Kick-off: dancing toy robot with propeller

Our customer supplies a large toy company that reopens its contract every year. They need a battery-driven robot figure for the gift shelf, 200,000 a year. Because the contract can move, motors, cells, switches and fasteners must be common types with more than one source.

What it does: it plays a tune and flashes lights in its face, chest, hands and propeller. It shuffles along a hard, level indoor floor, rocking its arms and legs. Then it turns its whole body round on the spot, at least one full turn, and starts again. The propeller on its head turns all the time. One dance should take 5 to 15 s.

Limits:
- Height up to 225 mm. While it turns, everything stays inside a 250 mm circle.
- Up to 350 g with cells.
- 4.5 V from standard AA cells (LR6, 14.5 x 50.5 mm), about 2 W.
- Switched off, it stands on a 10 degree slope, facing any way.

Children will hold it while it runs. A held propeller, limb or foot, or a hand that stops the body turning, must break nothing, and the toy must dance again when let go. Hands and feet must take 8 N while the other limbs are held.

It must pass EN 71 and IEC 62115. The cells are reached only with a tool, and a cell put in backwards must not connect.

We are a plastics moulder with a hand assembly line. Our toolroom wants moulds that open in one direction, with slides only where a shape leaves no choice. Assemblers work with screwdrivers and soldering irons, and must be able to see the movement run before the body is closed.

# The design

**Turning a figure that also walks**

The hard part is that the robot must stand on its feet, then turn freely on the spot. Driven wheels in the feet could do both, but the drive would have to pass through two swinging hips. I prefer a cone under the pelvis. It comes down, takes the weight, and the body turns on it. The feet keep small wheels with light brakes, and a pawl on each rear wheel lets the rocking legs carry the toy one way.

The raised cone hangs 23.8 mm over the floor. If the legs stayed put, it would need about 30 mm of stroke to lift the wheels 6 mm, so a crank throw of 15 mm. Instead the legs spread as the cone descends. Then 18 mm is enough, a throw of 9 mm. At full stroke the cone's foot is 5.8 mm above the old floor line, and the legs have swung at least 32 degrees, which lifts the wheels to 11.7 mm or more. That leaves at least 5.9 mm of air.

One motor or three? Separate motors for limbs, cone and spin would add about 35 g, and would need sensing to keep cone and legs in step. Gears do that by themselves, and a crank reverses the cone, so one motor runs everything. I take the common 130 size with a shaft at both ends, upright in the neck: 1 mN m at about 5,000 rpm.

**One train, four speeds**

All gears are module 0.5. A worm and 25-tooth wheel, then 10:32, give 80:1 at the shuffle crank, about one rock a second. Two more 10:32 stages give 819:1 at the lift crank: 819 / 5,000 min = 9.8 s a dance. A crown gear and a 12:30 pair give 71:1 for the spin. Two 10:32 stages from the upper shaft end turn the propeller at about 490 rpm.

The spin ratio is a stability choice. On the cone the motor runs light, perhaps 6,500 rpm on fresh cells, so the body turns at 6,500 / 71.4 = 91 rpm. A 16:26 pair fits the same 10.5 mm centres but would give 140 rpm. I expect a wobble to grow from about 100 rpm, because three cells of 23 g sit 19 mm behind the axis: 69 × 19 / 300 = 4.4 mm of offset from them alone.

Lifting 300 g takes 2.9 N × 9 mm = 26 mN m at mid stroke, before friction and the limbs' share. With the worm at half efficiency and 0.9 for each of three spur stages, the motor offers 1 × 819 × 0.5 × 0.73 = 300 mN m. It is strong enough to do damage, so the lift needs a limit.

**Adding a rock to a spread**

The limbs must rock all the time and spread once a dance. A floating link lies between the lift slider and the shuffle crank, whose throw is 2 mm. A peg on the link adds both motions and drives one limb slider, and cross slots in that slider move all four limb levers. Separate cams for arms and legs would need more shafts in a chest that is already full. Cranks, lift slider, link and limb slider lie in four thin layers in front of the gearbox.

**What a child will hold**

The lift, spin and propeller each get a loose gear that a spring presses onto six conical dogs. I estimate slip at 130, 20 and 5 mN m. At the lift that means 130 / 8 = 16 N on the teeth, so that gear is 4 mm wide where the ordinary wheels are 2 mm. The link's peg sits between two sprung prongs on the limb slider. They should let go at about 15 N, and the next full stroke snaps the peg back.

The prongs don't protect one limb from another. With 8 N on a fingertip 69 mm from the shoulder, and an effective lever of 9.5 mm at the end of travel, the lever's pin sees 8 × 69 / 9.5 = 58 N. Its shank is 4.3 mm thick where it leaves its web, 4.6 mm from the load: 58 × 4.6 / 7.9 = 34 MPa, a little over half of what acetal bears. That leaves out the sharp corner at the shank's root, and the slider's arm slots are open at the end, with lips only about 2.5 mm high. On a foot, 8 N at the toe gives the hip lever's pin 8 × 65 / 9.3 = 56 N. Corner, lips and hip lever have to be worked out before the moulds are cut.

**Standing up**

The wheel treads reach 15.4 mm ahead of the cone's axis and 24.3 mm behind it, set back to suit the cells. With the centre of mass estimated at 91 mm high and 4 mm back, the toy tips forward at atan(19.4 / 91) = 12.0 degrees if it is rigid. Hip play eats into that. The cone is 33 mm across, because the closed boots leave only about 38 mm between them.

The pawls leave the wheels free one way, and on a slope that falls toward that side the toy would roll off: at the 350 g allowed it pulls with 3.4 N × sin 10° = 0.6 N. So a coil spring on the axle presses each wheel on its boot with 2.1 N, and keeps that push as the mouldings vary. With friction of 0.2 at radii of 1.5 and 1.8 mm, it brakes each tread with 2.1 × 0.2 × 3.3 / 7 = 0.2 N, 0.8 N in all.

A bare acetal wheel grips with perhaps 0.2 × 0.7 N = 0.14 N and would slide against its brake, so each has a TPE tyre, for perhaps 0.6 × 0.7 = 0.42 N. In the shuffle one foot then rolls against 0.4 N, while the other holds 0.42 N at its locked rear wheel and 0.2 N at its front one. The brakes also put about 2 × 0.4 × 55 / 10.2 = 4.3 N on the prongs, of the 15 N at which they let go.

**Materials and moulds**

At 200,000 a year everything with a complex shape is moulded. The shells are ABS with 1.5 mm walls, parted on one plane across the shoulders, so that each half opens front to back and all their screws go in from behind. Gearbox, soles and cone are black ABS. Gears, levers, sliders and wheels are acetal, which slides well on steel and on ABS. Visor and chest lenses are smoked PC; hands and propeller are milky PP, so that their lamps glow through. Slides remain on the ear caps, hands and worm. The cone stands on a TPE ring for grip, and the wheels on TPE tyres. Shafts are 2 mm steel wire, knurled where gears are pressed on, and all but the wheels' axles run in plain greased bores. The motor load is small, so ball bearings would bring nothing.

**Cells, lamps and leads**

Three AA cells stand in a bay of 46 × 55 × 14.9 mm in the back. Cells in the legs would sit lower, but their leads would flex at the hips. The door has two tabs and a captive screw. A screw with a special waist would not be a common type, so this is an ordinary tapping screw, kept in the door by a small PP washer on its thread. Ribs beside each plus contact hold a reversed cell off it.

The board sits behind the visor. Resettable fuses guard the rail and the motor. The propeller's lamps draw current through two bronze wipers, one on the steel shaft and one on a brass ring; a cell in the propeller would need a second locked door. Leads are soldered, and those from the body rise through the open neck. The hand leads bend at the shoulder on every rock, and I would cycle-test them first.

**Building it**

Shafts, motor, spindle and propeller are laid in the gearbox back, greased and closed in. The clutch dogs, prongs and foot wheels stay dry. Cranks, lift slider and board follow. The helmet back and then the gearbox go into the torso back, the limbs go onto their posts, then the link and limb slider. At this point the whole movement runs in view. The torso front closes it, the leads are soldered, and the helmet front closes the head, so four screws reopen the face for repair. Cells and door come last; the door's screw is driven through its washer, which lies ready in the torso back.

**Check against the brief**

- Height: met, 200 mm of the 225 allowed.
- Turning circle: met, about 220 mm against 250 with the fingertips level (2 × (40.5 + 69.4)).
- Mass: to be tested, 300 g estimated; weigh the first samples.
- Supply: 4.5 V met; 0.4 A mean × 4.5 V = 1.8 W, to be tested.
- Dance time: met, 9.8 s at the motor's rated speed; it stays within 5 to 15 s from 9,800 down to 3,300 rpm.
- Propeller turning all the time: met, it is geared to the motor. Shuffling along: to be tested, since it depends on the pawls, the brakes and the tyres' grip.
- A full turn each dance: the cone carries the toy for a little over a quarter of the cycle, nearly 3 s at 70 rpm or more. I expect at least two turns, to be tested.
- 10 degree slope, switched off: missed. Stopped on its cone, the toy tips at about 8 degrees, so it also dances on level floors only. If it is switched off on its cone, the board must run the motor on until a contact on the lift crank shows the cone up, but for 6 s at most, twice the time on the cone, so that a jam can't keep the toy on. Where that contact fits, and how the board is fed once the switch has broken the plus lead, have to be worked out. On its wheels, rolling is to be tested, with brakes of 0.8 N against a pull of 0.6 N, and so is tipping, with under 2 degrees in hand.
- Holding it, and 8 N on a limb: to be tested, once the limb levers and the slider's lips are worked out. Slip depends on friction, and grease on the prongs weakens them. The lift's clutch limits torque, not force: about 15 N at mid stroke, but more near the ends, where the crank has more leverage. There a finger over the cone isn't safe: missed, and to be tried once the cone yields. The fork must lift the stem by sprung lips that let go of its head well below the toy's 2.9 N, so that the toy's weight snaps them on again at the next stroke; their shape has to be worked out. A finger under the cone bears that weight, plus whatever a child presses down.
- Cells behind a tool, reversed cell: met by design. The door is screwed, and the ribs stand 0.6 mm proud of the contact and 6.5 mm apart, so only a plus pole, at most 5.5 mm wide and at least 1 mm high, gets through.
- EN 71 and IEC 62115: missed as long as the lift can pinch a finger over the cone; the rest is to be tested.
- Common bought parts: met for cells, switch and screws. A second source for the motor with a double-ended shaft is still to be confirmed.
- Tune and lights: to be tested with the finished board. The propeller's lamps hang straight on the supply, so they are LEDs that flash by themselves.
- Movement visible before closing, simple moulds: met. The price is 40 tapping screws and many soldered leads; assembly time is not costed.
- 200,000 a year: the processes suit it; mould cavities and line are not costed.

One more weak spot is grease. A dry train may stall while wheels and cone share the weight, so greasing is an assembly step to inspect.

The fork's sprung lips, and the run-on with its contact, aren't in the model that follows. Don't release it for moulds until the cone yields to a finger, the toy stands on the slope, and the limb levers and the slider's lips are worked out for 8 N.

design.py (build123d, millimetres) builds the pieces and their assembly, and ends with product, the parts list, where each made piece names the folder of its shop programs. Its other words: bodies: what moves as one, the first standing still; joins: how the copies of a body hold; joints: a tree, each at 0 in the pose drawn; stops: copies that meet at the end of a range; loops: pins that close a linkage; couples: gears, screws, belts and cables; followers: pushed along until they touch; rolls: how it runs on the floor; cables: drawn only; order: each copy with the way it comes from, and how far; show: about six seconds of the product at work; along: threaded on before the wire is fixed; bends: pressed aside as the other moves; yearly: how many are made in a year; spec: the ratings, loads, sizes and flows of such a product; drives: what moves each axis; tools: tool points with their payload. Part 1 of 3:

FILE: design.py
"""Dancing toy robot with a propeller: one motor rocks the limbs, lowers the cone, spins the body on it and turns the propeller."""

import math
from functools import cache

from build123d import *


# ---- Mouldings. The shells part on y = 0 and are drawn along y.
WALL = 1.5
DRAFT = 1.0
RIB_DRAFT = 0.6
LEAD_IN, LONG_LEAD_IN = 0.3, 0.6  # on pegs, spigots, shaft ends and bores; on the five pegs that the limb slider is put on
LINE_W, LINE_DEPTH = 0.7, 0.45  # panel lines
SEAT = 0.1  # between a trim piece and what it lies on

# ---- Axes, as (x, z) on the side of +x
SHOULDER, ARM_ANGLE, ARM_RANGE = (40.5, 106.5), 42, (-5.5, 56)
HIP, LEG_ANGLE, LEG_RANGE = (25.5, 55), 14.5, (-5.5, 40)
PROPELLER_Z, PROPELLER_ANGLE = 180.8, 25
CONE_Z = 23.8

# ---- Helmet. Rows are (z, half width); outlines are (x, z), and a third value marks a point on a curve.
CURVE = 1
HELMET = [(124.5, 17), (127.2, 19.9), (131, 22.7), (135.5, 24.9), (141.5, 26.6), (148, 27.2), (154, 26.6), (159.5, 24.9), (165, 21.9), (169.7, 17.6), (173.2, 12.4), (175.1, 7.5), (175.9, 3.4)]
HELMET_DEPTH, HELMET_FULL = 0.92, 2.15  # depth to width; 2 is an ellipse
NECK_R, NECK_GROOVE_R, NECK_BORE_R, NECK_FLANGE_R, NECK_FLANGE_Z = 19.7, 18.6, 17.3, 21, (118.8, 120.3)
MASK = [(121, 19.5, 21.5), (130, 25, 26.2), (140, 28.2, 28), (150, 28.8, 28.4), (161, 28.2, 27.2)]  # z, side, depth of one cheek
MASK_CENTRE = -7.7
FACE_FRAME = [(0, 124.6), (6.5, 124.7), (15, 131.6, CURVE), (22.4, 139.7), (24, 147, CURVE), (24.3, 157.8), (12, 156.6, CURVE), (0, 154.1)]
FACE_WINDOW = [(0, 131.1), (3.5, 130.8), (17.8, 142.3), (19.4, 152), (10, 151, CURVE), (0, 148.6)]
BROW_LINES = [[(16.8, 157.9), (17.2, 163.2), (14, 165.9), (5.3, 165.4)], [(14, 157.6), (14.5, 162.3), (13.4, 163.4), (5.6, 162.9)]]
CREST_W, CREST_H, CREST_NOSE_Z, CREST_TAIL_Z, CREST_LINES = 9.2, 2.3, 161.8, 168.5, (163.1, 167.7)
HORN = [(19.2, 166, 42, 5.2, 3.7), (22.7, 169.2, 50, 4.1, 3.3), (24.6, 172.2, 68, 2.8, 2.6), (25.1, 174.7, 88, 1.8, 1.8), (25.1, 175.8, 92, 1, 1)]  # x, z, heading, half width, half depth
HORN_T = 4.8  # between its flat faces
EAR_Z, EAR_R, EAR_SEAT, EAR_H, EAR_EDGE = 147.2, 11.8, 25, 5, 3.8
EAR_TAB, EAR_TAB_T = 7, 1.6  # a T in a slot of the seam

# ---- Torso. Rows are (z, half width, depth).
TORSO = [(44.5, 13.5, 13), (48, 20, 18.5), (54, 27, 23), (61, 31.6, 25.8), (70, 34.4, 28), (82, 36.2, 29.5), (94, 37.2, 30), (104, 37.4, 29.2), (112, 37.1, 27.2), (117.5, 36.2, 24), (120.7, 34.4, 19.5), (122, 31.5, 15)]
TORSO_TOP, TORSO_FULL, BACK_DEPTH = TORSO[-1][0], 3.3, 0.93
PELVIS_FACET = [(-23.1, 55), (-15, 46.5)]  # (y, z)
CROTCH, CROTCH_W = [(43.4, 12, 16), (46.2, 14, 19.6), (51, 16, 22), (56.5, 17, 23.8)], 13.2
LOBE_R, SHOULDER_DEPTH, HIP_DEPTH, LOBE_ROOF = 11, 11.5, 17, 13
STRIPE = [(34.4, 92.6), (33.9, 89.2), (31.2, 85.5), (30.2, 80.6), (33, 76.8), (31.7, 73), (25, 65.8, CURVE), (17, 60.1), (14.1, 70.5), (21.7, 77.7), (23.1, 86.1), (29, 89.3, CURVE)]
STRIPE_H = 0.7

# ---- Chest plate
PLATE_T = 1.9
PLATE_TOP = TORSO_TOP + SEAT + PLATE_T
SHIELD = [(0, 71.5), (13.5, 82), (23.6, 87, CURVE), (34.8, 93.8), (39, 95.2), (55, 94), (55, 132), (0, 132)]
WING = [(11.6, 104.5), (21.4, 111.8, CURVE), (26.9, 120, CURVE), (31.6, 129), (46, 129), (46, 80), (11.9, 75)]
WING_ROWS = [(72, 37.4, 31.2), (82, 38.6, 32.4), (94, 39.5, 32.8), (104, 39.8, 32.1), (112, 39.8, 30.2), (118.5, 39.6, 26.6), (123, 38.6, 21), (125.6, 37, 14.5), (126.8, 34, 8)]
BADGE, BADGE_H = [(0, 71.9), (13.2, 82.2), (8.6, 92.8), (0, 92.8)], 2.1
LENS = [(13.1, 88.9), (23.6, 92, CURVE), (29.6, 100.6), (19.7, 97.7, CURVE)]
LENS_RIM = (0.7, 0.55)  # width and depth of the step round a lens
CHEST_LINES = [[(15.5, 122.2), (11.5, 119.8, CURVE), (7.3, 118), (5.3, 109), (1.6, 105.5), (1.6, 93.4)]]

# ---- Arm, about the shoulder, hanging along -z with +x outward. Rows are (z, inner x, outer x, depth).
UPPER_ARM = [(-4.5, -4, 10, 8.6), (-10, -7.4, 11.2, 10), (-15.5, -9.4, 10.9, 10.5), (-19.3, -8.2, 9.6, 9.6), (-21.8, -5, 7, 7.2)]
FOREARM = [(-19.6, -6.4, 7.4, 7.6), (-23.6, -8.7, 10, 9.9), (-28.5, -9.9, 11.1, 11.1), (-34, -10.9, 12.7, 12.4), (-39.3, -11.2, 14.3, 13.1), (-43.2, -9.7, 14.4, 12.6), (-46.8, -7.4, 12.7, 11)]
CUFF = [(-43.5, -8.2, 13.2, 11.3), (-49.6, -5.4, 9.4, 7.9)]
FIN = [(9.5, -2.6), (12.9, -7.4, CURVE), (15.9, -11.5), (13.8, -13.6), (10.6, -13.2), (4, -9)]
FIN_ROWS = [(-1, -8, 16, 8.6), (-15, -8, 17.5, 10.6)]
ARM_PAD, ARM_PAD_H, ARM_PAD_BEVEL = [(0, -26.6), (4.4, -26.6), (6.7, -34.6), (4.9, -39.2), (-0.3, -38.8), (-2.3, -34.3)], 1, 10
ARM_PANELS = [[(12.4, -25.2), (7.2, -27.2), (9.9, -34.9), (15.6, -38.4)], [(-7.4, -24.4), (-3.3, -24.9), (-5.9, -35.6), (-9.4, -36.6)]]  # sunk, beside the pad
ARM_LINE = [(8.8, -24.2), (5.6, -25.2), (-0.8, -25)]
WRIST = (1.8, CUFF[-1][0])
FINGER = [(-3.5, 0.6, 6.2, 2.1), (-8.5, 0.6, 8.4, 2.1), (-12.5, 3, 9.3, 2), (-16.3, 5.6, 9.8, 1.7), (-18.8, 7, 9.7, 1.1)]
PALM_R, PALM_L = 6.9, 8

# ---- Leg, about the hip, in the same way
THIGH = [(-2, -5, 9.4, 10.6), (-7, -8.2, 12.4, 13.2), (-13, -9.6, 15.3, 14.4), (-19, -10.2, 17.2, 14.7), (-25.5, -10, 18, 14.3)]
THIGH_EDGE = [(-13, 0), (-13, -20), (3, -22.6, CURVE), (21, -23.4), (21, 0)]
SHIN = [(-17, -8.5, 15.2, 12.4), (-26, -8.8, 16, 12.8), (-40, -9.2, 18, 13.4)]
BOOT = [(-25.5, -9.6, 16.4, 13.4), (-30.5, -11.6, 19, 15), (-36.5, -13.6, 21.6, 16.4), (-42, -13.4, 22.3, 16.8), (-48, -11.4, 21.8, 16.3)]
BOOT_EDGE = [(-17, -27.5), (-9, -29.7), (-2.7, -31.9), (10.2, -32.7), (16.3, -28.6), (25, -27.5), (25, -42), (20, -43), (15.4, -45.1), (12.1, -42.8), (-2.9, -42.1), (-7, -46.5), (-9.7, -45.4), (-17, -41)]
FOOT = [(-36, -10, 19.2, 14.4), (-42, -10.5, 20.4, 15.1), (-48, -10.6, 20.8, 15.5), (-52, -9.5, 21.2, 15.5), (-54.6, -6.2, 21.2, 15.2)]
TOE = [(-42.2, 9, 24.5, 3.4), (-43.6, 5.5, 28.4, 7.2), (-46.3, 2, 32, 10.8), (-49.8, 0, 34.6, 13), (-52.4, 0, 35.5, 13.7), (-54.4, 0, 35.1, 13.5)]
LEG_FULL = {True: (4, 2.3), False: (3.1, 2.3)}  # front and back half: square on the inner side, round on the outer
FOOT_FULL = (5, 2.8)
FLARE, FLARE_Z = {True: 0.18, False: 0.76}, -42
HEEL_LINE = [(-1.3, -53.6), (-1.3, -49.1), (-3.9, -46.1), (-2.6, -44.7), (5, -45.2), (6.6, -46.8), (3.6, -48.9), (3.2, -53.6)]
TOE_LINES = [[(22.8, -45.2), (28.6, -46.2)], [(22.8, -46.8), (30.2, -47.7)]]

# ---- Screws: tapping screws for plastics; those of the shells go in from behind
SCREW_D, PILOT_D, CLEAR_D = 2.3, 1.85, 2.6
SMALL_SCREW_D, SMALL_PILOT_D = 2, 1.6
BOSS_R, TUBE_R, WELL_R, SPIGOT, WELL_FLOOR = 2.3, 3.5, 2.4, 1, 1.3
HELMET_SCREWS = [(15.5, 162.7), (16.6, 134)]
PLATE_SCREWS, PLATE_PILOT = [((0, 84), -27), ((-6.2, 108), -23.3)], 5.3  # place, and y of the boss's end
ARM_SCREWS = [(0.8, -15.6), (2.1, -32.5)]
LEG_SCREWS, LEG_PEG = [(2.6, -16.6), (9.5, -46.5), (23, -48.6)], (3.8, -27)

# ---- Limb joints
TONGUE_T, TONGUE_W = 2.4, 7.4  # the flat of a lever, which the limb's halves close on
LIMB_GAP = 0.4  # between a limb and its lobe
HUB_R, HUB_BORE_R, HIP_BORE_R = 5, 3.8, 3.76
SHOULDER_HUB, HIP_HUB_BACK, HIP_POST_Y = 4.3, 2.6, -8.5
SHOULDER_POST_Y = -SHOULDER_HUB - 0.2
SHOULDER_LEVER, HIP_LEVER = (11, 25), (18.8, 57)  # length, and rise toward the middle in the pose as drawn
LEVER_W, LEVER_WEB, LEVER_PEG_D, SHANK_D, HIP_PAD_Y = 6.2, 2.4, 3.4, 4.4, -14.2
SHOULDER_SWEEP, HIP_SWEEP = (14, 125.5), (-6.5, 88)  # openings in the lobes, from straight down; their edges stop a forced limb, and bear 1 N m
HAND_NECK_R, HAND_FLANGE_R, HAND_BORE_R, HAND_TOP, HAND_LAMP_Z = 5.1, 5.9, 4, 3, 0.6

# ---- Foot wheels
WHEEL_R, WHEEL_W, RATCHET_T, WHEEL_HUB_T = 7, 3.8, 3, 5.2
TYRE_T, TYRE_W = 1, 3
BRAKE_SPRING = (3.4, 0.3, 3)  # outside, wire, fitted length; on the axle, it presses a wheel on its boot with 2.1 N
RATCHET_Y = (-8.6, 17.5)  # inner faces of the front and the rear wheel
AXLE_X, AXLE_L = -4.2, 41
AXLE = (AXLE_X, (WHEEL_R - HIP[1] - AXLE_X * math.sin(math.radians(LEG_ANGLE))) / math.cos(math.radians(LEG_ANGLE)))
RATCHET_TEETH, RATCHET_R = 10, (3.4, 4.3)
PAWL_PIVOT, PAWL_BITE, PAWL_PEG_R = (2.6, 6.5), 118, 0.9  # from the axle
PAWL_LIFT, PAWL_STOP, PAWL_STOP_R = 18, (4, 186), 0.8  # a peg stops it at this lift; the peg's distance from the pivot, and the angle at which it would touch the pawl at rest
SOLE_X, SOLE_Z, SOLE_HALF, SOLE_T = (3.4, 29.5), FOOT[-1][0] + 0.25, 5.4, 1.4

# ---- Gear train, module 0.5
# Motor 5000 rpm under load: shuffle crank 80:1 (63 rpm), lift crank 819:1 (a dance of 10 s), spin 71:1, propeller 10:1 (490 rpm).
# On the cone the motor runs light, up to 6500 rpm on fresh cells: the body turns at 92 rpm at most, slow enough to stay upright with the cells behind its axis.
# Worm, teeth, pins, bearings, slots and slides get a silicone grease as they go in; the clutches' dogs, the detent's prongs and the foot wheels stay dry.
MODULE, SHIFT, BACKLASH = 0.5, 0.25, 0.1
PINION, WHEEL, WORM_WHEEL, CROWN, SPIN_PINION, CLUTCH_GEAR = 10, 32, 25, 28, 12, 30
STAGE = (PINION + WHEEL) * MODULE / 2
WORM_D, WORM_TURNS = 5, 5
SHAFT_D, PRESS_D, RUN_D = 2, 1.95, 2.15
GEAR_T, PINION_T, CLUSTER_T, LONG_CLUSTER_T, STUB_R = 2, 3.2, 4.8, 8.2, 1.8
LIFT_GEAR_T, LIFT_IDLER_T = 4, 6.8  # wide: the teeth bear more than twice what the lift's clutch passes
CRANK_Z = 99
SHUFFLE, IDLER, LIFT = (-STAGE, CRANK_Z), (0, CRANK_Z), (STAGE, CRANK_Z)
WORM_X = -(WORM_D + WORM_WHEEL * MODULE) / 2
WORM_AXLE = (WORM_X, CRANK_Z + math.sqrt(STAGE**2 - (WORM_X + STAGE) ** 2))
SHUFFLE_GEAR_Y, IDLER_GEAR_Y, LIFT_GEAR_Y = 7.7, 5.3, 2.6  # their back faces
CROWN_R, CROWN_Y = (6.9, 8.3), -4.8
THRUST_R, END_PLAY = 3.5, 0.1  # the crown's collar and the lift clutch's run on the bearings of the cranks
COUNTER_Z = (53.4, 93)  # the upright countershaft
MOTOR_Z, MOTOR_SIZE, MOTOR_SHAFT = 118, (20, 15, 25), (-9.5, 30.4)  # 130 frame
MOTOR_TAGS = (3.5, -MOTOR_SIZE[1] / 2 - 2, MOTOR_SIZE[2] - 1.9)  # tip of a terminal
MOTOR_RIBS = (122, 136)  # on the flats of its can
TOP_IDLER_Z, ROTOR_CLUTCH_Z, ROTOR_SHAFT_Z, ROTOR_HEAD = 146.2, 151.7, (150, 191), (3.6, 0.8)
GEAR_PIN_L, IDLER_PIN_L = 19.2, 12

# ---- Slip clutches of the spin, the lift and the propeller: a spring presses the dimples of a loose gear on the dogs of a sleeve
DOGS = 6
SPIN_DOGS, LIFT_DOGS, ROTOR_DOGS = (4.9, 0.95, 0.25, 0.7), (4.3, 1.1, 0.68, 0.6), (3.8, 0.9, 0.3, 0.35)  # their circle, radius at foot and top, height
CLUTCH_SPRING, LIFT_SPRING, ROTOR_SPRING = (9.4, 0.6, 5), (8.2, 0.7, 4.3), (8.2, 0.4, 3)  # outside, wire, fitted length
CLUTCH_T, LIFT_WEB, ROTOR_WEB = 3, 1.5, 1.2  # of the gear, between dogs and spring
FLANGE_R, FLANGE_T, FLANGE_PROUD, BARREL_R = 5.6, 1.1, 0.1, 2.3  # a flange lies in a recess of its gear
COLLAR_R, COLLAR_SEAT_R, COLLAR_T = 4.3, 1.85, 1.2
LIFT_STUB = SHUFFLE_GEAR_Y - LIFT_GEAR_Y - FLANGE_PROUD

# ---- Stem and cone
STEM_AF, STEM_Z, STEM_HEAD = 4, (34, 87.1), (7, 2)
STEM_THREAD, STEM_HOLE = 5.5, 7.5  # depths for an M2 screw
SLEEVE_R, SLEEVE_PLAY, SLEEVE_Z, DOG_Z = 3.35, 0.08, (46.7, 65), 53.7
CONE_R, CONE_WAIST, CONE_TOP, PAD_T = 16.5, (6.2, 17.4), (3.6, 20.4), 0.9  # (r, z)
CROTCH_HOLE_R = 5

# ---- Gearbox
CASE_WALL, CASE_DEPTH = 1.4, 8.8
CASE_FACE = -CASE_DEPTH - CASE_WALL
CASE_ROOM = [(-5.4, 48.3), (5.4, 48.3), (10, 52.5), (10, 75), (19.6, 77), (19.6, 105.5), (10.25, 113), (10.25, 143), (19.4, 145.4), (19.4, 152), (12.5, 158.4),
             (-10.25, 158.4), (-10.25, 118.2), (-16.2, 115.2), (-16.2, 109), (-19.6, 104), (-19.6, 77), (-15.3, 75), (-15.3, 52.4), (-8.5, 52.4)]
SPIN_SHELF_X = -CLUTCH_GEAR * MODULE / 2 - 0.65  # the countershaft's lower bearing ends clear of the clutch gear, which rises as it slips
CASE_SHELVES = [(-18, SPIN_SHELF_X, 57.5, 58.9), (-18, 12, 63.5, 64.9), (-21, -7.4, 88.2, 89.6), (-12.5, 12.5, 116.6, 117.9), (-12, 7.6, 143.1, 144.5),
                (7.2, 13.6, 143.1, 145.9), (-12, 4, 148.9, 151.5), (7.4, 19, 154.7, 156.1)]
CASE_SCREWS = [((-19.3, 69.5), 0), ((14, 69.5), 180), ((15.5, 114), 231), ((-14.3, 146), 0)]  # place, and the way to the wall
CASE_PEGS, LUG_T = [((-18.3, 63), 0), ((-13.3, 153), 0)], 1.6
CASE_MOUNTS, MOUNT_Y = [((29, 86), 160), ((-29, 86), 15), ((14.6, 54.6), 170)], 8.7
HOOD_HALF, HOOD_Z, HOOD_DEPTH = 4.8, (159.9, 171), 4.6  # the room round the wipers, whose roof is the propeller's upper bearing
EYE_HEADING = 215  # of the two eyes that the helmet's upper screws clamp
BOARD_SCREWS, BOARD_Z, BOARD_Y = [(-8.6, 153.6), (8.6, 153.6)], 146.5, -13.2
BOARD_SIZE, BOARD_T = (26, 22), 1

# ---- Cranks, sliders and link, in four layers in front of the gearbox
CRANK_Y, LIFT_Y, LINK_Y, LIMB_Y, WING_Y = (-10.5, -12.5), (-12.8, -14.6), (-14.8, -16.7), (-16.9, -18.7), (-7.2, -10.2)
SLIDE_PLAY = 0.15  # between a slider's face and what it runs on
CRANK_HUB_R, CRANK_HUB_Y, CRANK_RIM, CRANK_FLOOR = 2.2, -5.4, 1.7, 0.9
PEG_D, PEG_PLAY = 3, 0.25
LIFT_RIM, LIMB_RIM, WING_RIM = 5.5, 4.8, 4.4  # from a cross slot to the edge of its slider
LIFT_THROW, SHUFFLE_THROW, SHUFFLE_POSE = 9, 2, 35  # with the cone down, the wheels clear the floor by 6 mm or more through a whole kick
FORK_HALF, FORK_Z, RAIL_Z, LIFT_POST = 5.2, (83.3, 89.3), (69, 83.6), (7.8, 81.9)
FORK_MOUTH, LIFT_TAIL = 2.6, (3.8, 64.5)  # half width; half width and end
TAIL_RAIL = (1, 2.2, 49, 68.4)  # from x, to x, from z, to z; it reaches into the fork's mouth, so that the tail keeps 4 mm on it at the top of its stroke
LIFT_PEG, LINK_X, LINK_SLOTS = (18.5, CRANK_Z + LIFT_THROW - 3.6), 3.4, ((-17.2, -15), (11.8, 17.4))
LIMB_POST, LIMB_SHOULDER, LIMB_TRAVEL = (16, 79.5), 7.6, (-10.2, 0.6)  # the shoulder lies across the slider's slot
LIMB_HALF, LIMB_WAIST, HIP_SLOT = 20.8, 18.4, (7.2, 16.4)
DETENT_D, DETENT_Y, DETENT_HALF, LIMB_RIB, OUTER_RIB_Z = 4, -22.9, 6.6, (10.7, 12.1, 113), 95  # rib: from x, to x, top
PRONG_L, PRONG_T, PRONG_BARBS = 13.5, (3.3, 2.3), (0.8, 0.4)  # thickness at root and seat; barbs over and under the peg
WING_PROFILE = [(11.4, LIMB_Y[0]), (24.4, LIMB_Y[0]), (24.55, WING_Y[0]), (33.2, WING_Y[0]), (33.2, WING_Y[1]), (27.5, WING_Y[1]), (27.3, -18), (25, -20.3), (11.4, -20.3)]  # (x, y)
WING_RAIL, WING_RAIL_Z, WING_RAIL_WEBS = (23.1, 24.3, 25.9), (97, 112), (98, 103)  # x of its inner side, of the side that guides a wing, and of the edge of the ledge under it
FRONT_RAIL = (10, 19, 100.2, 101.2)  # in the torso, across the limb slider's ribs

# ---- Battery bay for three AA cells (IEC LR6, 14.5 x 50.5)
BAY_HALF, BAY_Z, BAY_Y, CELL_PITCH = 23, (60, 115), (12.1, 27), 15
CELL_D, CELL_L = 14.3, 50.3
CELLS = [(-CELL_PITCH, 1), (0, -1), (CELL_PITCH, 1)]  # x, and the way that the plus pole points
CELL_Y = BAY_Y[0] + CELL_D / 2
BACKPACK = [(0, 49.6), (9, 49.6), (29.2, 60), (29.2, 116), (24.5, 120.7), (0, 120.7)]
DOOR = [(0, 51.8), (3.6, 51.8), (5.6, 58.4), (24.6, 58.4), (24.6, 116.6), (0, 116.6)]
DOOR_SCREW, DOOR_CUP, DOOR_TABS = (0, 55.4), (3.2, 1.2, 1), (7.5, 5)  # cup: radius, how far it stands in, floor; tabs: from the middle, width
DOOR_HOLE_D = 2.2
DOOR_WASHER, WASHER_SEAT = (4.4, 1.3, 0.8), (2.4, 1)  # outside, breadth of the ring, thickness; radius and depth of its seat in the torso
CONTACT_T, CONTACT_H, CONTACT_TAIL = 0.4, 13.4, (19.7, 3.1, 5)  # tail: from the middle, width, length
TAIL_HOLE, TAIL_HOLE_D = (-CONTACT_TAIL[0] - CONTACT_TAIL[1] / 2, 1.6 - CONTACT_TAIL[2]), 1
KEY_X, KEY_PROUD, KEY_H, KEY_SLIT = (3.25, 4.3), 0.6, 9.2, (3, 4.7, 9.7)  # ribs beside each plus pole keep a reversed cell off the contact, whose slits straddle them
POLE_MARK = (6, 1.2, 0.3, 18)  # plus and minus in the floor: size, stroke, depth, from the middle
CELL_SPRING = (4.6, 0.45, BAY_Z[1] - BAY_Z[0] - 2 * CONTACT_T - CELL_L)

# ---- Speaker, switch and lamps
SPEAKER_D, SPEAKER_Z, SPEAKER_Y, SOUND_HOLES = 27, 153, 16.5, ((0, 1), (4, 6), (8, 12))
SWITCH_Z, SWITCH_Y, SWITCH_HOLES, SWITCH_TRAVEL = 134.8, 15.4, 15, 3
SWITCH_CAP, CAP_LIP = (5.4, 5.4, 8), (1.6, 1.2)
CHEST_LAMP, CHEST_LAMP_Y = (21.6, 94.8), -21.4  # for a 3 mm LED, as in the palms

# ---- Propeller, from its underside
BLADE_L, BLADE_W, BLADE_H, STUB_L, STUB_W, STUB_H = 73.6, 10, 4.6, 38.6, 10, 7.8
DOME_R, DOME_TOP, PROPELLER_WALL, PROPELLER_SEAM, PROPELLER_SCREW = 12.4, 19.2, 1.1, 2, 14.9
STALK_R, STALK_Z, STALK_FLAT, STALK_GROOVE, STALK_GRIP = 3.1, (165.6, 185.2), 2.3, 2.2, 6
BLISTER_X = 30
HUB_GRIP, HUB_BORE_D, LEAD_HOLE_Y = 5, 1.98, 2.7
TIP_PEG = (33, 0.9, 0.04)  # presses the halves of a blade together: x, radius, how much its socket is smaller
RING_D, RING_BORE, RING_H, RING_BARB = 6, 5, 3.6, (0.12, 0.8)
STRIP_SIZE, STRIP_T, STRIP_HUB = (61.6, 7.2), 0.8, (8.8, 15)
WIPER_X, WIPER_T, WIPER_HOLE, WIPER_PRESS = 9, 0.15, 2.5, 0.4
WIPERS = [(-WIPER_X, 163.2, SHAFT_D / 2), (WIPER_X, STALK_Z[0] + RING_H / 2, RING_D / 2)]  # x and z of the screw, radius that it rubs on

# ---- Wiring: pads on the main board, as (x, z) of the plus and the minus lead, and the ways of the leads
PADS = {"supply": ((1.1, 137.3), (-1.1, 137.3)), "left hand": ((-11, 137.3), (-8.8, 137.3)), "right hand": ((11, 137.3), (8.8, 137.3)),
        "left lens": ((-6.05, 137.3), (-3.85, 137.3)), "right lens": ((6.05, 137.3), (3.85, 137.3)), "speaker": ((-11.3, 148.2), (-11.3, 146)),
        "motor": ((11.3, 142.8), (11.3, 140.6)), "rotor": ((1.1, 155.8), (-1.1, 155.8))}
WIRE_D, LAMP_LEGS = 0.8, 2.5
ARM_WAY = [(6, -36.5), (6.6, -31), (4.8, -21), (5.4, -15.6), (3.4, -10)]  # (x, z) in the arm
SHOULDER_WAY = [(47.9, 2.5, 108.5), (43.5, 2.5, 113.2), (35.5, 2.5, 113.8), (26, 2.5, 116.4), (18.6, 2.5, 117.6), (15.4, 2, 119.2), (13.4, 0, 123), (13, -5.5, 128.8), (12.5, -10, 131)]
LENS_WAY = [(24.6, -21.3, 97.2), (23.6, -21.6, 104), (21.4, -21.4, 112.4), (16, -21.2, 115.8), (11.5, -19.4, 117.5), (6.6, -14, 118), (5.2, -12, 122.5), (5, -11.4, 133.6)]
STRIP_PADS, STRIP_LAMPS = ((2.2, 5.5), (0, -5.9)), (15.5, 21.5, 27.5)

# ---- Where the pins of the limb drive lie in the pose as drawn
LIFT_PIN, SHUFFLE_PIN = (LIFT[0], CRANK_Z + LIFT_THROW), (SHUFFLE[0] + SHUFFLE_THROW * math.cos(math.radians(SHUFFLE_POSE)), CRANK_Z + SHUFFLE_THROW * math.sin(math.radians(SHUFFLE_POSE)))
LINK_ANGLE = math.degrees(math.atan2(SHUFFLE_PIN[1] - LIFT_PEG[1], SHUFFLE_PIN[0] - LIFT_PEG[0]))
LINK_PIN = (LINK_X, LIFT_PEG[1] + (LINK_X - LIFT_PEG[0]) * math.tan(math.radians(LINK_ANGLE)))
SHOULDER_PIN, HIP_PIN = ((at[0] + r * math.cos(math.radians(a)), at[1] + r * math.sin(math.radians(a))) for at, r, a in (
    (SHOULDER, SHOULDER_LEVER[0], 180 - SHOULDER_LEVER[1]), (HIP, HIP_LEVER[0], 180 - HIP_LEVER[1])))


# ---------------------------------------------------------------- Shapes that many pieces use


def slope(degrees):
    return math.tan(math.radians(degrees))


def body(rows, grow=0.0, full=2.0, whole=False):
    """The front of a smooth solid along z through rows (z, x0, x1, depth), grown or shrunk all round. It reaches just past the parting, and its ends lean for draft."""
    sections, last = [], len(rows) - 1
    up = math.copysign(1, rows[-1][0] - rows[0][0])
    for k, (z, x0, x1, depth) in enumerate(rows):
        a, b = rows[max(k - 1, 0)], rows[min(k + 1, last)]
        rates = [way * (b[i] - a[i]) / (b[0] - a[0]) for i, way in ((1, -1), (2, 1), (3, 1))]
        end = up * ((k == last) - (k == 0))
        rise = grow * (end or -sum(r / math.hypot(1, r) for r in rates) / 3)
        left, right, front = (grow * math.hypot(1, r) + r * rise for r in rates)
        middle, half = (x0 - left + x1 + right) / 2, (x1 + right - x0 + left) / 2
        points = []
        for step in range(20):
            s, c = math.sin(math.radians(18 * step)), math.cos(math.radians(18 * step))
            n = full[s > 0] if isinstance(full, tuple) else full
            r = (abs(s) ** n + abs(c) ** n) ** (-1 / n)
            y = (depth + front) * r * c
            points.append((middle + half * r * s, y, z + rise + end * y * slope(DRAFT)))
        sections.append(Wire([Edge.make_spline(points, periodic=True, parameters=list(range(21)))]))
    loft = Solid.make_loft(sections)
    return loft if whole else common(loft, FRONT.moved(Location((0, PAST, 0))))


def centred(rows, depth=1.0):
    """Rows (z, half width) or (z, half width, depth) of a body on the centre line."""
    return [(r[0], -r[1], r[1], r[-1] * depth) for r in rows]


def both(points):
    """A whole outline from its right half, which starts and ends on x = 0."""
    whole = points + [(-p[0], *p[1:]) for p in points[-2:0:-1]]
    return [p for k, p in enumerate(whole) if p[0] or whole[k - 1][1] != p[1]]


def twin(*solids):
    """Each solid and its image on the other side."""
    return [s for solid in solids for s in (solid, solid.mirror(Plane.YZ))]


def rear(*solids):
    """Solids drawn for a front half, turned over for the back half."""
    return [s.mirror(Plane.XZ) for s in solids]


def beside(points, by, closed=True):
    """The points moved to the right of their way."""
    out = []
    for k, p in enumerate(points):
        ways = [Vector(b[0] - a[0], b[1] - a[1]).normalized() for a, b, there in ((points[k - 1], p, k > 0), (p, points[(k + 1) % len(points)], k < len(points) - 1)) if closed or there]
        way = (ways[0] + ways[-1]) * (by / (1 + ways[0].dot(ways[-1])))
        out.append((p[0] + way.Y, p[1] - way.X, *p[2:]))
    return out


def outline(points, y, grow=0.0):
    """The closed wire through points (x, z) at y."""
    area = sum(a[0] * b[1] - a[1] * b[0] for a, b in zip(points, points[1:] + points[:1]))
    points, edges, run = beside(points, grow if area > 0 else -grow), [], []
    for p in points + points[:1]:
        run.append((p[0], y, p[1]))
        if len(p) == 2 and len(run) > 1:
            edges.append(Edge.make_line(*run) if len(run) == 2 else Edge.make_three_point_arc(*run) if len(run) == 3 else Edge.make_spline(run))
            run = run[-1:]
    return Wire(edges)


def prism(points, at=0.0, grow=0.0, draft=DRAFT, span=(3, -42)):
    """An outline drawn along y: true to size at y = at, and narrower toward -y by the draft."""
    return Solid.make_loft([outline(points, y, grow + (y - at) * slope(draft)) for y in span], ruled=True)


def box(x0, x1, z0, z1):
    return [(x0, z0), (x1, z0), (x1, z1), (x0, z1)]


def post(at, r, y0, y1, draft=0.0):
    """A round post or hole along y at (x, z), of radius r at y0, which widens toward y1 by the draft."""
    plane, length = Plane((at[0], y0, at[1]), x_dir=(0, 0, 1), z_dir=(0, y1 - y0, 0)), abs(y1 - y0)
    return Solid.make_cone(r, r + length * slope(draft), length, plane) if draft else Solid.make_cylinder(r, length, plane)


def peg(at, r, y0, y1, lead_in=LEAD_IN):
    """A post that narrows by the draft toward its free end at y1, which has a lead-in."""
    shape = post(at, r, y0, y1, -RIB_DRAFT)
    return shape.chamfer(lead_in, None, shape.edges().filter_by(GeomType.CIRCLE).group_by(Axis.Y)[-1 if y1 > y0 else 0])


def upright(x, r, z0, z1):
    """A round shaft or bore along z on the parting plane."""
    return Solid.make_cylinder(r, z1 - z0, Plane((x, 0, z0), x_dir=(0.6, 0.8, 0), z_dir=(0, 0, 1)))


def block(x0, x1, y0, y1, z0, z1):
    return Solid.make_box(x1 - x0, y1 - y0, z1 - z0, Plane((x0, y0, z0)))


def one(shape):
    return max(shape.solids(), key=lambda s: s.volume)


def union(first, *others):
    """Each solid overlaps one before it."""
    for other in others:
        first = one(first.fuse(other))
    return first


def common(first, *others):
    for other in others:
        first = one(first.intersect(other))
    return first


def less(first, *others):
    for other in others:
        first = one(first.cut(other))
    return first


def panel_line(points, at, under, reach=12):
    """The cutter of a panel line that lies near y = at, down to the body under it."""
    rim = beside(points, LINE_W / 2, False) + beside(points, -LINE_W / 2, False)[::-1]
    return less(prism(rim, at, draft=-RIB_DRAFT, span=(min(at + reach, -1), at - reach)), under)


FRONT, PAST = block(-90, 90, -60, 0, -90, 210), 1.6


def pairs(*places):
    return [(side * x, z) for x, z in places for side in (1, -1)]


def polar(at, r, degrees):
    return at[0] + r * math.cos(math.radians(degrees)), at[1] + r * math.sin(math.radians(degrees))


def heading(a, b):
    return math.degrees(math.atan2(b[1] - a[1], b[0] - a[0]))


def lug(at, r, way, length):
    """The outline of a round-ended tab that runs from (x, z) the given way."""
    a, b = polar(at, r, way + 90), polar(at, r, way - 90)
    return [a, (*polar(at, r, way + 180), CURVE), b, polar(b, length, way), polar(a, length, way)]


def pilot(at, y0, y1, d=PILOT_D):
    """The cored hole for a tapping screw, from its mouth at y0."""
    return post(at, d / 2, y0, y1, -RIB_DRAFT)


def boss(at, end, floor=-31, ribs=None):
    """A screw boss that ends at y = end and is cored down to the wall. With ribs = (y, length), a part lies on two ribs beside it."""
    shape = post(at, BOSS_R, end, floor, RIB_DRAFT)
    if ribs:
        shape = union(shape, rib(box(at[0] - 0.5, at[0] + 0.5, at[1] - ribs[1] / 2, at[1] + ribs[1] / 2), ribs[0], floor + math.copysign(1, floor)))
    return less(shape, pilot(at, end - math.copysign(0.1, floor), floor + math.copysign(2, floor)))


def boss_end(at, end):
    """What a front half's boss has past the parting."""
    return less(peg(at, BOSS_R - 0.02, 0, end), post(at, PILOT_D / 2 + 0.01, -1, end + 1, RIB_DRAFT))


def tube(at, start, draft=RIB_DRAFT):
    """The tube of a back half that takes the end of a boss and the screw's head."""
    return post(at, TUBE_R, start, 34, draft)


def well(at, start, draft=RIB_DRAFT):
    """The cutter in a tube: socket for the boss, hole, and well for the head."""
    return union(post(at, BOSS_R + 0.08, start - 1, start + SPIGOT), post(at, CLEAR_D / 2, start, start + 4), post(at, WELL_R, start + SPIGOT + WELL_FLOOR, 45, draft))


def rib(points, end, floor):
    """A rib that is true to its outline at its free end, and thickens toward its floor."""
    return prism(points, end, draft=math.copysign(RIB_DRAFT, floor - end), span=(end, floor))


def notch(points, depth):
    """An opening in the rim of a front half."""
    return prism(points, -depth, span=(2, -depth))


def sweep_notch(at, sweep, depth):
    """The opening through which a limb's lever leaves its lobe."""
    a, b = sweep[0] - 90, sweep[1] - 90
    return notch([polar(at, 8, a), polar(at, 13, a), (*polar(at, 13, (a + b) / 2), CURVE), polar(at, 13, b), polar(at, 8, b), (*polar(at, 8, (a + b) / 2), CURVE)], depth)


def layer(y):
    """The plane to sketch (x, z) on; it extrudes toward -y."""
    return Plane.XZ.offset(-y)


def turned(points):
    """The face (r, z) of a revolved piece."""
    return Face(outline(points, 0))


def bore(length, d=PRESS_D, blind=False):
    """The cutter of a bore along z for a 2 mm shaft, with a lead-in at each open end."""
    r = d / 2
    end = [(r, length)] if blind else [(r, length - LEAD_IN), (r + LEAD_IN, length)]
    return Solid.revolve(turned([(0, 0), (r + LEAD_IN, 0), (r, LEAD_IN), *end, (0, length)]), 360, Axis.Z)


# ---------------------------------------------------------------- Skins, each drawn as a front half. grow = -WALL gives the room inside.


@cache
def skull(grow=0.0):
    return body(centred(HELMET, HELMET_DEPTH), grow, HELMET_FULL)


def neck(r, z0, z1, depth=None):
    return body([(z, -r, r, depth or r * HELMET_DEPTH) for z in (z0, z1)], full=HELMET_FULL)


@cache
def mask(grow=0.0):
    """The face: two cheeks that meet in a crease."""
    return common(*twin(body([(z, 2 * MASK_CENTRE - side, side, depth) for z, side, depth in MASK], grow)))


def horn():
    planes = [(Plane((x, 0, z), x_dir=(0, 1, 0), z_dir=(math.cos(math.radians(a)), 0, math.sin(math.radians(a)))), w, d) for x, z, a, w, d in HORN]
    shape = Solid.make_loft([Wire([Edge.make_spline([plane.from_local_coords((d * math.cos(k * math.pi / 4), w * math.sin(k * math.pi / 4), 0)) for k in range(8)], periodic=True, parameters=list(range(9)))]) for plane, w, d in planes])
    return common(shape, block(0, 40, -HORN_T / 2, 10, 150, 190))


def crest_nose():
    """The bevelled round end of the crest, square to the forehead."""
    root = (0, 1.6 - HELMET[7][1] * HELMET_DEPTH, CREST_NOSE_Z - 1.4)
    return Solid.make_cone(5.9, 3, CREST_H + 0.7, Plane(root, x_dir=(1, 0, 0), z_dir=(0, -1, 0.42)))


@cache
def helmet_body(face, grow=0.0):
    """Skull with flats for the ears, crest and, on the front half, the face frame."""
    crest = common(prism(box(-CREST_W / 2, CREST_W / 2, CREST_NOSE_Z if face else CREST_TAIL_Z, 185), -15, grow), skull(CREST_H + grow))
    shape = union(common(skull(grow), prism(box(-EAR_SEAT, EAR_SEAT, 100, 190), 0, grow, span=(40, -40))), crest)
    return union(shape, common(prism(both(FACE_FRAME), -18, grow, RIB_DRAFT, (-2, -40)), mask(grow))) if face else shape


def helmet_skin(face):
    """The back's neck is trapped in the torso. The front stands on the chest plate, so that it goes on last, over the soldered board."""
    with BuildPart() as skin:
        add(helmet_body(face))
        add(neck(NECK_R, (PLATE_TOP if face else TORSO_TOP) + SEAT, HELMET[1][0] + 1.5))
        add(twin(horn()))
        if face:
            add(crest_nose())
            add(twin(*[panel_line(line, -17, skull(-LINE_DEPTH)) for line in BROW_LINES]), mode=Mode.SUBTRACT)
            add([panel_line([(-6, z), (6, z)], -21, skull(CREST_H - LINE_DEPTH)) for z in CREST_LINES], mode=Mode.SUBTRACT)
        else:
            add(neck(NECK_GROOVE_R, TORSO_TOP - 2.6, TORSO_TOP + 1))
            add(neck(NECK_FLANGE_R, *NECK_FLANGE_Z, NECK_GROOVE_R * HELMET_DEPTH - 0.3))
        add(FRONT, mode=Mode.INTERSECT)
    return skin.part


@cache
def trunk(grow=0.0, depth=1.0):
    return body(centred(TORSO, depth), grow, TORSO_FULL)


def lobe(at, depth, ridge, grow=0.0):
    """The round cover of a shoulder or hip, with a ridge across its face."""
    fall = 2 * LOBE_R * slope(LOBE_ROOF)
    face = -depth - grow
    roof = Solid.extrude(Face(Wire.make_polygon([(-20, 9, -2 * LOBE_R), (-20, face + fall, -2 * LOBE_R), (-20, face, 0), (-20, face + fall, 2 * LOBE_R), (-20, 9, 2 * LOBE_R)])), (40, 0, 0))
    return common(post((0, 0), LOBE_R + grow + 2 * slope(DRAFT), 2, -25, -DRAFT), roof).moved(Location((at[0], 0, at[1]), (0, ridge, 0)))


def pelvis_facet(grow):
    (y0, z0), (y1, z1) = PELVIS_FACET
    normal = Vector(0, z1 - z0, y0 - y1).normalized()
    return Solid.make_box(90, 60, 20, Plane(Vector(0, y0, z0) + normal * grow, x_dir=(1, 0, 0), z_dir=normal).shift_origin(Vector(-45, y0, z0) + normal * grow - normal.cross(Vector(30, 0, 0))))


@cache
def torso_body(front, grow=0.0):
    depth = 1.0 if front else BACK_DEPTH
    crotch = common(prism(box(-CROTCH_W / 2, CROTCH_W / 2, 40, 60), -20, grow), body(centred(CROTCH, depth), grow, 6))
    hips = twin(lobe(HIP, HIP_DEPTH, 45, grow))
    if front:
        return union(less(trunk(grow), pelvis_facet(grow)), crotch, *hips)
    face = -BAY_Y[1] - WALL - grow
    backpack = common(prism(both(BACKPACK), face, grow, 2.5, (-11, face)), prism(both(BACKPACK), face, grow * 0.6 - 1.4, 45, (-9, face - 0.5)))
    return union(trunk(grow, depth), crotch, *hips, *twin(lobe(SHOULDER, SHOULDER_DEPTH, 0, grow)), backpack)


def torso_skin(front):
    with BuildPart() as skin:
        add(torso_body(front))
        if front:
            add(twin(common(prism(STRIPE, -24), trunk(STRIPE_H))))
        add(FRONT, mode=Mode.INTERSECT)
    return skin.part


@cache
def wings(grow=0.0):
    return body(centred(WING_ROWS), grow, TORSO_FULL)


def plate_skin():
    with BuildPart() as skin:
        add(trunk(SEAT + PLATE_T))
        add(twin(common(prism(WING, -25), wings())))
        add(twin(lobe(SHOULDER, SHOULDER_DEPTH, 0)))
        add(common(prism(both(BADGE), -33.5, draft=20, span=(-29.8, -36)), trunk(SEAT + PLATE_T + BADGE_H)))
        add(twin(*[panel_line(line, -27, trunk(SEAT + PLATE_T - LINE_DEPTH), 17) for line in CHEST_LINES]), mode=Mode.SUBTRACT)
        add(twin(less(lens_window(LENS_RIM[0]), wings(-LENS_RIM[1]))), mode=Mode.SUBTRACT)
        add(prism(both(SHIELD), -25, span=(0, -42)), mode=Mode.INTERSECT)
    return skin.part


@cache
def arm_body(grow=0.0):
    elbow = prism(box(-6, 7.4, -26, -15), 0, grow, span=(PAST, -6.4 - grow))
    fin = common(prism(FIN, -5, grow * 0.85), body(FIN_ROWS, grow))
    return union(body(UPPER_ARM, grow, 2.3), *([elbow] if grow else []), body(FOREARM, grow, 2.2), body(CUFF, grow, 2.2), fin)


@cache
def arm_skin():
    with BuildPart() as skin:
        add(arm_body())
        sunk = body(FOREARM, -LINE_DEPTH, 2.2)
        add([*[less(prism(panel, -8, draft=-2, span=(1, -16)), sunk) for panel in ARM_PANELS], panel_line(ARM_LINE, -9, sunk, 6)], mode=Mode.SUBTRACT)
        add(common(prism(ARM_PAD, -13, draft=ARM_PAD_BEVEL, span=(-8, -16)), body(FOREARM, ARM_PAD_H, 2.2)))
        add(FRONT, mode=Mode.INTERSECT)
    return skin.part


def flared(rows, front):
    return [(z, x0, x1, depth * (1 + FLARE[front] * min(1, z / FLARE_Z))) for z, x0, x1, depth in rows]


@cache
def leg_body(front, grow=0.0):
    thigh = common(body(flared(THIGH, front), grow, LEG_FULL[front]), prism(THIGH_EDGE, -10, grow))
    boot = common(body(flared(BOOT, front), grow, LEG_FULL[front]), prism(BOOT_EDGE, -13, grow, 2))
    return union(body(flared(SHIN, front), grow, LEG_FULL[front]), thigh, body(flared(FOOT, front), grow, FOOT_FULL), body(TOE, grow, 2.3), boot)


def leg_skin(front):
    with BuildPart() as skin:
        add(leg_body(front))
        if front:
            add(panel_line(HEEL_LINE, -17, body(flared(FOOT, front), -LINE_DEPTH, FOOT_FULL), 4), mode=Mode.SUBTRACT)
            add([panel_line(line, -8, body(TOE, -LINE_DEPTH, 2.3), 7) for line in TOE_LINES], mode=Mode.SUBTRACT)
        add(FRONT, mode=Mode.INTERSECT)
    return skin.part


# ---------------------------------------------------------------- Head


def helmet_room(face, grow=-WALL):
    return union(helmet_body(face, grow), neck(NECK_BORE_R + (grow + WALL) * 0.8, TORSO_TOP - 6, HELMET[2][0] + 1))


def helmet_notches():
    """For the propeller's stalk and the ears' tabs."""
    ear = box(EAR_SEAT - 2.5, EAR_SEAT + 1, EAR_Z - EAR_TAB / 2 - 0.1, EAR_Z + EAR_TAB / 2 + 0.1)
    return [upright(0, STALK_R + 0.6, 172, 181), *twin(notch(ear, EAR_TAB_T / 2 + 0.1))]


def helmet_screws():
    """Each place, and y where the back's tube starts: the upper two clamp the eyes of the gearbox, which locate the head on the propeller's bearings."""
    return [(at, start) for place, start in zip(HELMET_SCREWS, (LUG_T, 0)) for at in pairs(place)]


def make_helmet_front():
    with BuildPart() as helmet:
        add(helmet_skin(True))
        with BuildPart(mode=Mode.SUBTRACT):
            add(helmet_room(True))
            add([boss(at, 0, ribs=(0, 2 * TUBE_R) if start else None) for at, start in helmet_screws()], mode=Mode.SUBTRACT)
        add([prism(both(FACE_WINDOW), -22, span=(-12, -40), draft=-1), *helmet_notches()], mode=Mode.SUBTRACT)
        add([boss_end(at, start + SPIGOT) for at, start in helmet_screws()])
    return helmet.part


def make_helmet_back():
    """With the speaker's seat and the switch"""
    speaker, switch_screws = (0, SPEAKER_Z), pairs((SWITCH_HOLES / 2, SWITCH_Z))
    with BuildPart() as helmet:
        add(rear(helmet_skin(False)))
        with BuildPart(mode=Mode.SUBTRACT):
            add(rear(helmet_room(False)))
            add(less(post(speaker, SPEAKER_D / 2 + 1.2, SPEAKER_Y - 2.2, 30, 1.5), post(speaker, SPEAKER_D / 2 + 0.08, SPEAKER_Y, 10, DRAFT), post(speaker, SPEAKER_D / 2 - 0.8, 10, 31, -1.5)), mode=Mode.SUBTRACT)
            add([tube(*screw, DRAFT) for screw in helmet_screws()], mode=Mode.SUBTRACT)
            add([post(at, 2, SWITCH_Y, 30, RIB_DRAFT) for at in switch_screws], mode=Mode.SUBTRACT)
            add(rib(box(-4, 4, SWITCH_Z - 4.4, SWITCH_Z - 3.1), SWITCH_Y + CAP_LIP[1] + 0.5, 30), mode=Mode.SUBTRACT)  # over the cap's lip
        add([*rear(*helmet_notches()), *[well(*screw, DRAFT) for screw in helmet_screws()]], mode=Mode.SUBTRACT)
        add([pilot(at, SWITCH_Y - 0.1, SWITCH_Y + 5, SMALL_PILOT_D) for at in switch_screws], mode=Mode.SUBTRACT)
        add([post(polar(speaker, r, 360 * k / count), 0.8, 19, 30) for r, count in SOUND_HOLES for k in range(count)], mode=Mode.SUBTRACT)
        with BuildSketch(layer(27)), Locations((0, SWITCH_Z)):
            RectangleRounded(SWITCH_CAP[0] + SWITCH_TRAVEL + 0.4, SWITCH_CAP[1] + 0.4, 0.5)
        extrude(amount=9, mode=Mode.SUBTRACT)
    return helmet.part


def make_visor():
    """A pane in the face frame's window, with a flange behind the frame."""
    with BuildPart() as visor:
        add(common(prism(both(FACE_WINDOW), -22, 1.4, span=(-8, -40)), mask(-WALL - 0.06)))
        add(common(prism(both(FACE_WINDOW), -22, -0.2, span=(-9, -40)), mask(-0.8)))
        add([mask(-WALL - 1.3), *twin(block(FACE_WINDOW[3][0] + 0.9, 30, -40, 0, 120, 170))], mode=Mode.SUBTRACT)
    return visor.part


def make_ear_cap():
    """Along z from its seat."""
    with BuildPart() as ear:
        Cylinder(EAR_R, EAR_H, align=(Align.CENTER, Align.CENTER, Align.MIN))
        fillet(ear.edges().sort_by(Axis.Z)[-1], EAR_EDGE)
        offset(amount=-WALL, openings=ear.faces().sort_by(Axis.Z)[0])
        with BuildSketch(Plane.XY.offset(EAR_H - WALL)):
            Rectangle(EAR_TAB + 3, EAR_TAB_T + 0.06)
        extrude(amount=-EAR_H - 1.7, taper=RIB_DRAFT)
        add(ear_notches(), mode=Mode.SUBTRACT)
    return ear.part


def ear_notches(reach=3):
    return twin(block(EAR_TAB / 2, EAR_TAB / 2 + 2.5, -3, reach, -WALL - 0.15, 0))


def make_switch_cap():
    """Along z from its mouth. Its lip keeps it in the helmet"""
    width, height, length = SWITCH_CAP
    with BuildPart() as cap:
        with BuildSketch():
            Rectangle(width, height)
        extrude(amount=length, taper=RIB_DRAFT)
        chamfer(cap.edges().group_by(Axis.Z)[-1], 0.4)
        with Locations((0, 0, length)):
            Box(1.2, height - 1.6, 1.2)  # thumb ridge
        with BuildSketch(), Locations((0, height / 2)):
            Rectangle(width - 0.4, 2 * CAP_LIP[0])
        extrude(amount=CAP_LIP[1])
        with BuildSketch():
            Rectangle(3.25, 3.25)
        extrude(amount=length - WALL, taper=RIB_DRAFT, mode=Mode.SUBTRACT)
    return cap.part


# ---------------------------------------------------------------- Torso


def torso_notches(front):
    """For the neck, the stem and the levers."""
    collar = neck(NECK_GROOVE_R + 0.1, TORSO_TOP - 2.6, TORSO_TOP + 3)
    shoulder = notch(box(33, 39, SHOULDER[1] - 7.5, SHOULDER[1] + 7.5), SHOULDER_HUB + 1) if front else sweep_notch(SHOULDER, SHOULDER_SWEEP, 3.8)
    return [collar, upright(0, CROTCH_HOLE_R, 40, 47.5), *twin(shoulder, sweep_notch(HIP, HIP_SWEEP, TONGUE_T / 2 + 0.6))]


def make_torso_front():
    with BuildPart() as torso:
        add(torso_skin(True))
        with BuildPart(mode=Mode.SUBTRACT):
            add(torso_body(True, -WALL))
            add([boss(at, HIP_POST_Y + SPIGOT, -24, (CRANK_Y[1] - 0.2, 2 * HUB_R)) for at in pairs(HIP)], mode=Mode.SUBTRACT)
            add(twin(rib(box(*FRONT_RAIL), DETENT_Y - 0.25, -33)), mode=Mode.SUBTRACT)  # keep the top of the limb slider on its rails
            add([post(at, TUBE_R + 0.3, y + WELL_FLOOR, -33, RIB_DRAFT) for at, y in PLATE_SCREWS], mode=Mode.SUBTRACT)
        add([*torso_notches(True), *twin(prism(LENS, -27, 1.4, -DRAFT, (-16, -40)))], mode=Mode.SUBTRACT)
        add([union(post(at, BOSS_R + 0.15, y, -35, RIB_DRAFT), post(at, CLEAR_D / 2, y + 4, y - 2)) for at, y in PLATE_SCREWS], mode=Mode.SUBTRACT)
    return torso.part


def bay(grow=0.0, draft=RIB_DRAFT):
    return prism(box(-BAY_HALF, BAY_HALF, *BAY_Z), BAY_Y[0], grow, draft, (BAY_Y[0] - grow, 33))


def door_recess(grow=0.0, floor=BAY_Y[1]):
    return prism(both(DOOR), BAY_Y[1], grow, RIB_DRAFT, (floor, 32))

def tab_slots(top, floor):
    return twin(block(DOOR_TABS[0] - DOOR_TABS[1] / 2 - 0.2, DOOR_TABS[0] + DOOR_TABS[1] / 2 + 0.2, floor, BAY_Y[1], BAY_Z[1] - 1, top))


def half_turn(shape):
    """The same at the other end of the battery bay."""
    return shape.rotate(Axis((0, 0, sum(BAY_Z) / 2), (0, 1, 0)), 180)


def make_torso_back():
    """With the battery bay and the limbs' posts"""
    posts = [(at, start, hub) for place, start, hub in ((SHOULDER, SHOULDER_POST_Y, SHOULDER_HUB), (HIP, HIP_POST_Y, HIP_HUB_BACK)) for at in pairs(place)]
    floor, top, cup = BAY_Y[0], BAY_Z[1], BAY_Y[1] - DOOR_CUP[1]
    with BuildPart() as torso:
        add(rear(torso_skin(False)))
        with BuildPart(mode=Mode.SUBTRACT):
            add(rear(torso_body(False, -WALL)))
            add([bay(WALL), door_recess(WALL, BAY_Y[1] - WALL)], mode=Mode.SUBTRACT)
            add([post(DOOR_SCREW, BOSS_R, cup - 6.8, 30, RIB_DRAFT), post(DOOR_SCREW, DOOR_CUP[0] + WALL, cup - WALL, 30), post(DOOR_SCREW, WASHER_SEAT[0] + WALL, cup - WASHER_SEAT[1] - WALL, 30)], mode=Mode.SUBTRACT)
            add([post(at, TUBE_R - start * slope(RIB_DRAFT), 0, 30, RIB_DRAFT) for at, start, _ in posts], mode=Mode.SUBTRACT)
            add([rib(box(x - 0.5, x + 0.5, z - HUB_R, z + HUB_R), hub + 0.2, 30) for (x, z), _, hub in posts], mode=Mode.SUBTRACT)  # the hubs lie on these
            add([boss(at, MOUNT_Y, 31) for at, _ in CASE_MOUNTS], mode=Mode.SUBTRACT)
        add([peg(at, TUBE_R - start * slope(RIB_DRAFT), 0, start) for at, start, _ in posts])
        add([*rear(*torso_notches(False)), *[well(at, start) for at, start, _ in posts]], mode=Mode.SUBTRACT)
        add(union(bay(), door_recess(0.1)), mode=Mode.SUBTRACT)
        add([*tab_slots(top + 4, BAY_Y[1] - WALL - 0.2), union(post(DOOR_SCREW, DOOR_CUP[0] + 0.2, cup, BAY_Y[1] + 0.5), post(DOOR_SCREW, WASHER_SEAT[0], cup - WASHER_SEAT[1], cup + 0.1), pilot(DOOR_SCREW, cup - WASHER_SEAT[1] + 0.1, cup - 5.7, SMALL_PILOT_D))], mode=Mode.SUBTRACT)
        with BuildSketch(layer(floor)):  # ribs between the cells; the contacts stand between their ends and the wall
            with Locations((0, sum(BAY_Z) / 2)):
                with GridLocations(CELL_PITCH, 1, 2, 1):
                    Rectangle(1.3, top - BAY_Z[0] - 2)
                with GridLocations(CELL_PITCH, top - BAY_Z[0] - 3.2, 4, 2):
                    Rectangle(2.8, 1.2)
            with Locations((-CELL_PITCH / 2, top - 0.5), (CELL_PITCH / 2, BAY_Z[0] + 0.5)):
                Rectangle(1, 2)
        extrude(amount=-2.8)
        keys = [rib(box(x + way * KEY_X[0], x + way * KEY_X[1], top - CONTACT_T - KEY_PROUD, top + 0.5), floor + KEY_H, floor - 0.5) for x in (-CELL_PITCH, CELL_PITCH, 0) for way in (1, -1)]
        add([*keys[:4], *map(half_turn, keys[4:])])
        size, stroke, depth, reach = POLE_MARK
        with BuildSketch(layer(floor)):
            with Locations(*[(x, sum(BAY_Z) / 2 + end * reach) for x, _ in CELLS for end in (1, -1)]):
                Rectangle(size, stroke)
            with Locations(*[(x, sum(BAY_Z) / 2 + way * reach) for x, way in CELLS]):
                Rectangle(stroke, size)
        extrude(amount=depth, mode=Mode.SUBTRACT)
        tail = block(-CONTACT_TAIL[0] - CONTACT_TAIL[1] - 0.2, -CONTACT_TAIL[0] + 0.2, floor - 2, floor, top - 1, top)
        add([tail, half_turn(tail)], mode=Mode.SUBTRACT)
    return torso.part


def make_battery_door():
    """Two tabs under the shell, and a sunk screw that a washer keeps in its hole"""
    inside, top, cup = BAY_Y[1], BAY_Z[1], BAY_Y[1] - DOOR_CUP[1]
    with BuildPart() as door:
        add(prism(both(DOOR), inside, -0.1, -DRAFT, (inside, inside + WALL)))
        with BuildSketch(layer(inside)), Locations(*pairs((DOOR_TABS[0], top + 0.9))):
            RectangleRounded(DOOR_TABS[1], 4.8, 0.8)
        extrude(amount=1.3)
        with BuildSketch(layer(inside)), Locations((0, BAY_Z[0] + 0.8)):  # rib over the lower contacts; the tabs lie over the upper ones
            Rectangle(2 * BAY_HALF - 3, 1.2)
        extrude(amount=inside - BAY_Y[0] - CONTACT_H - 0.1)
        add(post(DOOR_SCREW, DOOR_CUP[0], cup, inside))
        add(union(post(DOOR_SCREW, DOOR_HOLE_D / 2, cup - 1, inside + 1), post(DOOR_SCREW, 2.1, cup + DOOR_CUP[2], inside + 3)), mode=Mode.SUBTRACT)
        with BuildSketch(layer(inside + WALL)), Locations((0, BAY_Z[0] + 6)), GridLocations(1, 2.4, 1, 3):  # finger grip
            SlotOverall(14, 1.2)
        extrude(amount=0.4, mode=Mode.SUBTRACT)
    return door.part


def plate_room(grow=0.0):
    """Under the chest plate: the torso, and the hollows of the shoulder caps, wings and badge."""
    ridge = common(prism(box(32.6 - grow, 46, 116, 130), -10, span=(3, -17 - grow)), wings(grow - PLATE_T))
    badge = common(prism(both(BADGE), -31, grow - 1.8, 20, (-27, -33)), trunk(SEAT + BADGE_H + grow))
    return union(trunk(SEAT + grow), *twin(lobe(SHOULDER, SHOULDER_DEPTH, 0, grow - WALL), ridge), badge)


def plate_notches():
    return [neck(NECK_BORE_R + 0.2, TORSO_TOP - 1.4, TORSO_TOP + 6), *twin(sweep_notch(SHOULDER, SHOULDER_SWEEP, TONGUE_T / 2 + 0.6))]


def lens_window(grow=0.0):
    return prism(LENS, -27, grow, -3, (-17, -40))


def make_chest_plate():
    with BuildPart() as plate:
        add(plate_skin())
        with BuildPart(mode=Mode.SUBTRACT):
            add(plate_room())
            add([boss(at, SHOULDER_POST_Y + SPIGOT, -16, (SHOULDER_POST_Y, 2 * HUB_R)) for at in pairs(SHOULDER)], mode=Mode.SUBTRACT)
        add([*plate_notches(), *twin(lens_window())], mode=Mode.SUBTRACT)
        add([common(post(at, BOSS_R, y, -36, RIB_DRAFT), trunk(SEAT + rise + 0.6)) for (at, y), rise in zip(PLATE_SCREWS, (BADGE_H, 0))])
        add([pilot(at, y + 0.1, y - PLATE_PILOT) for at, y in PLATE_SCREWS], mode=Mode.SUBTRACT)
    return plate.part
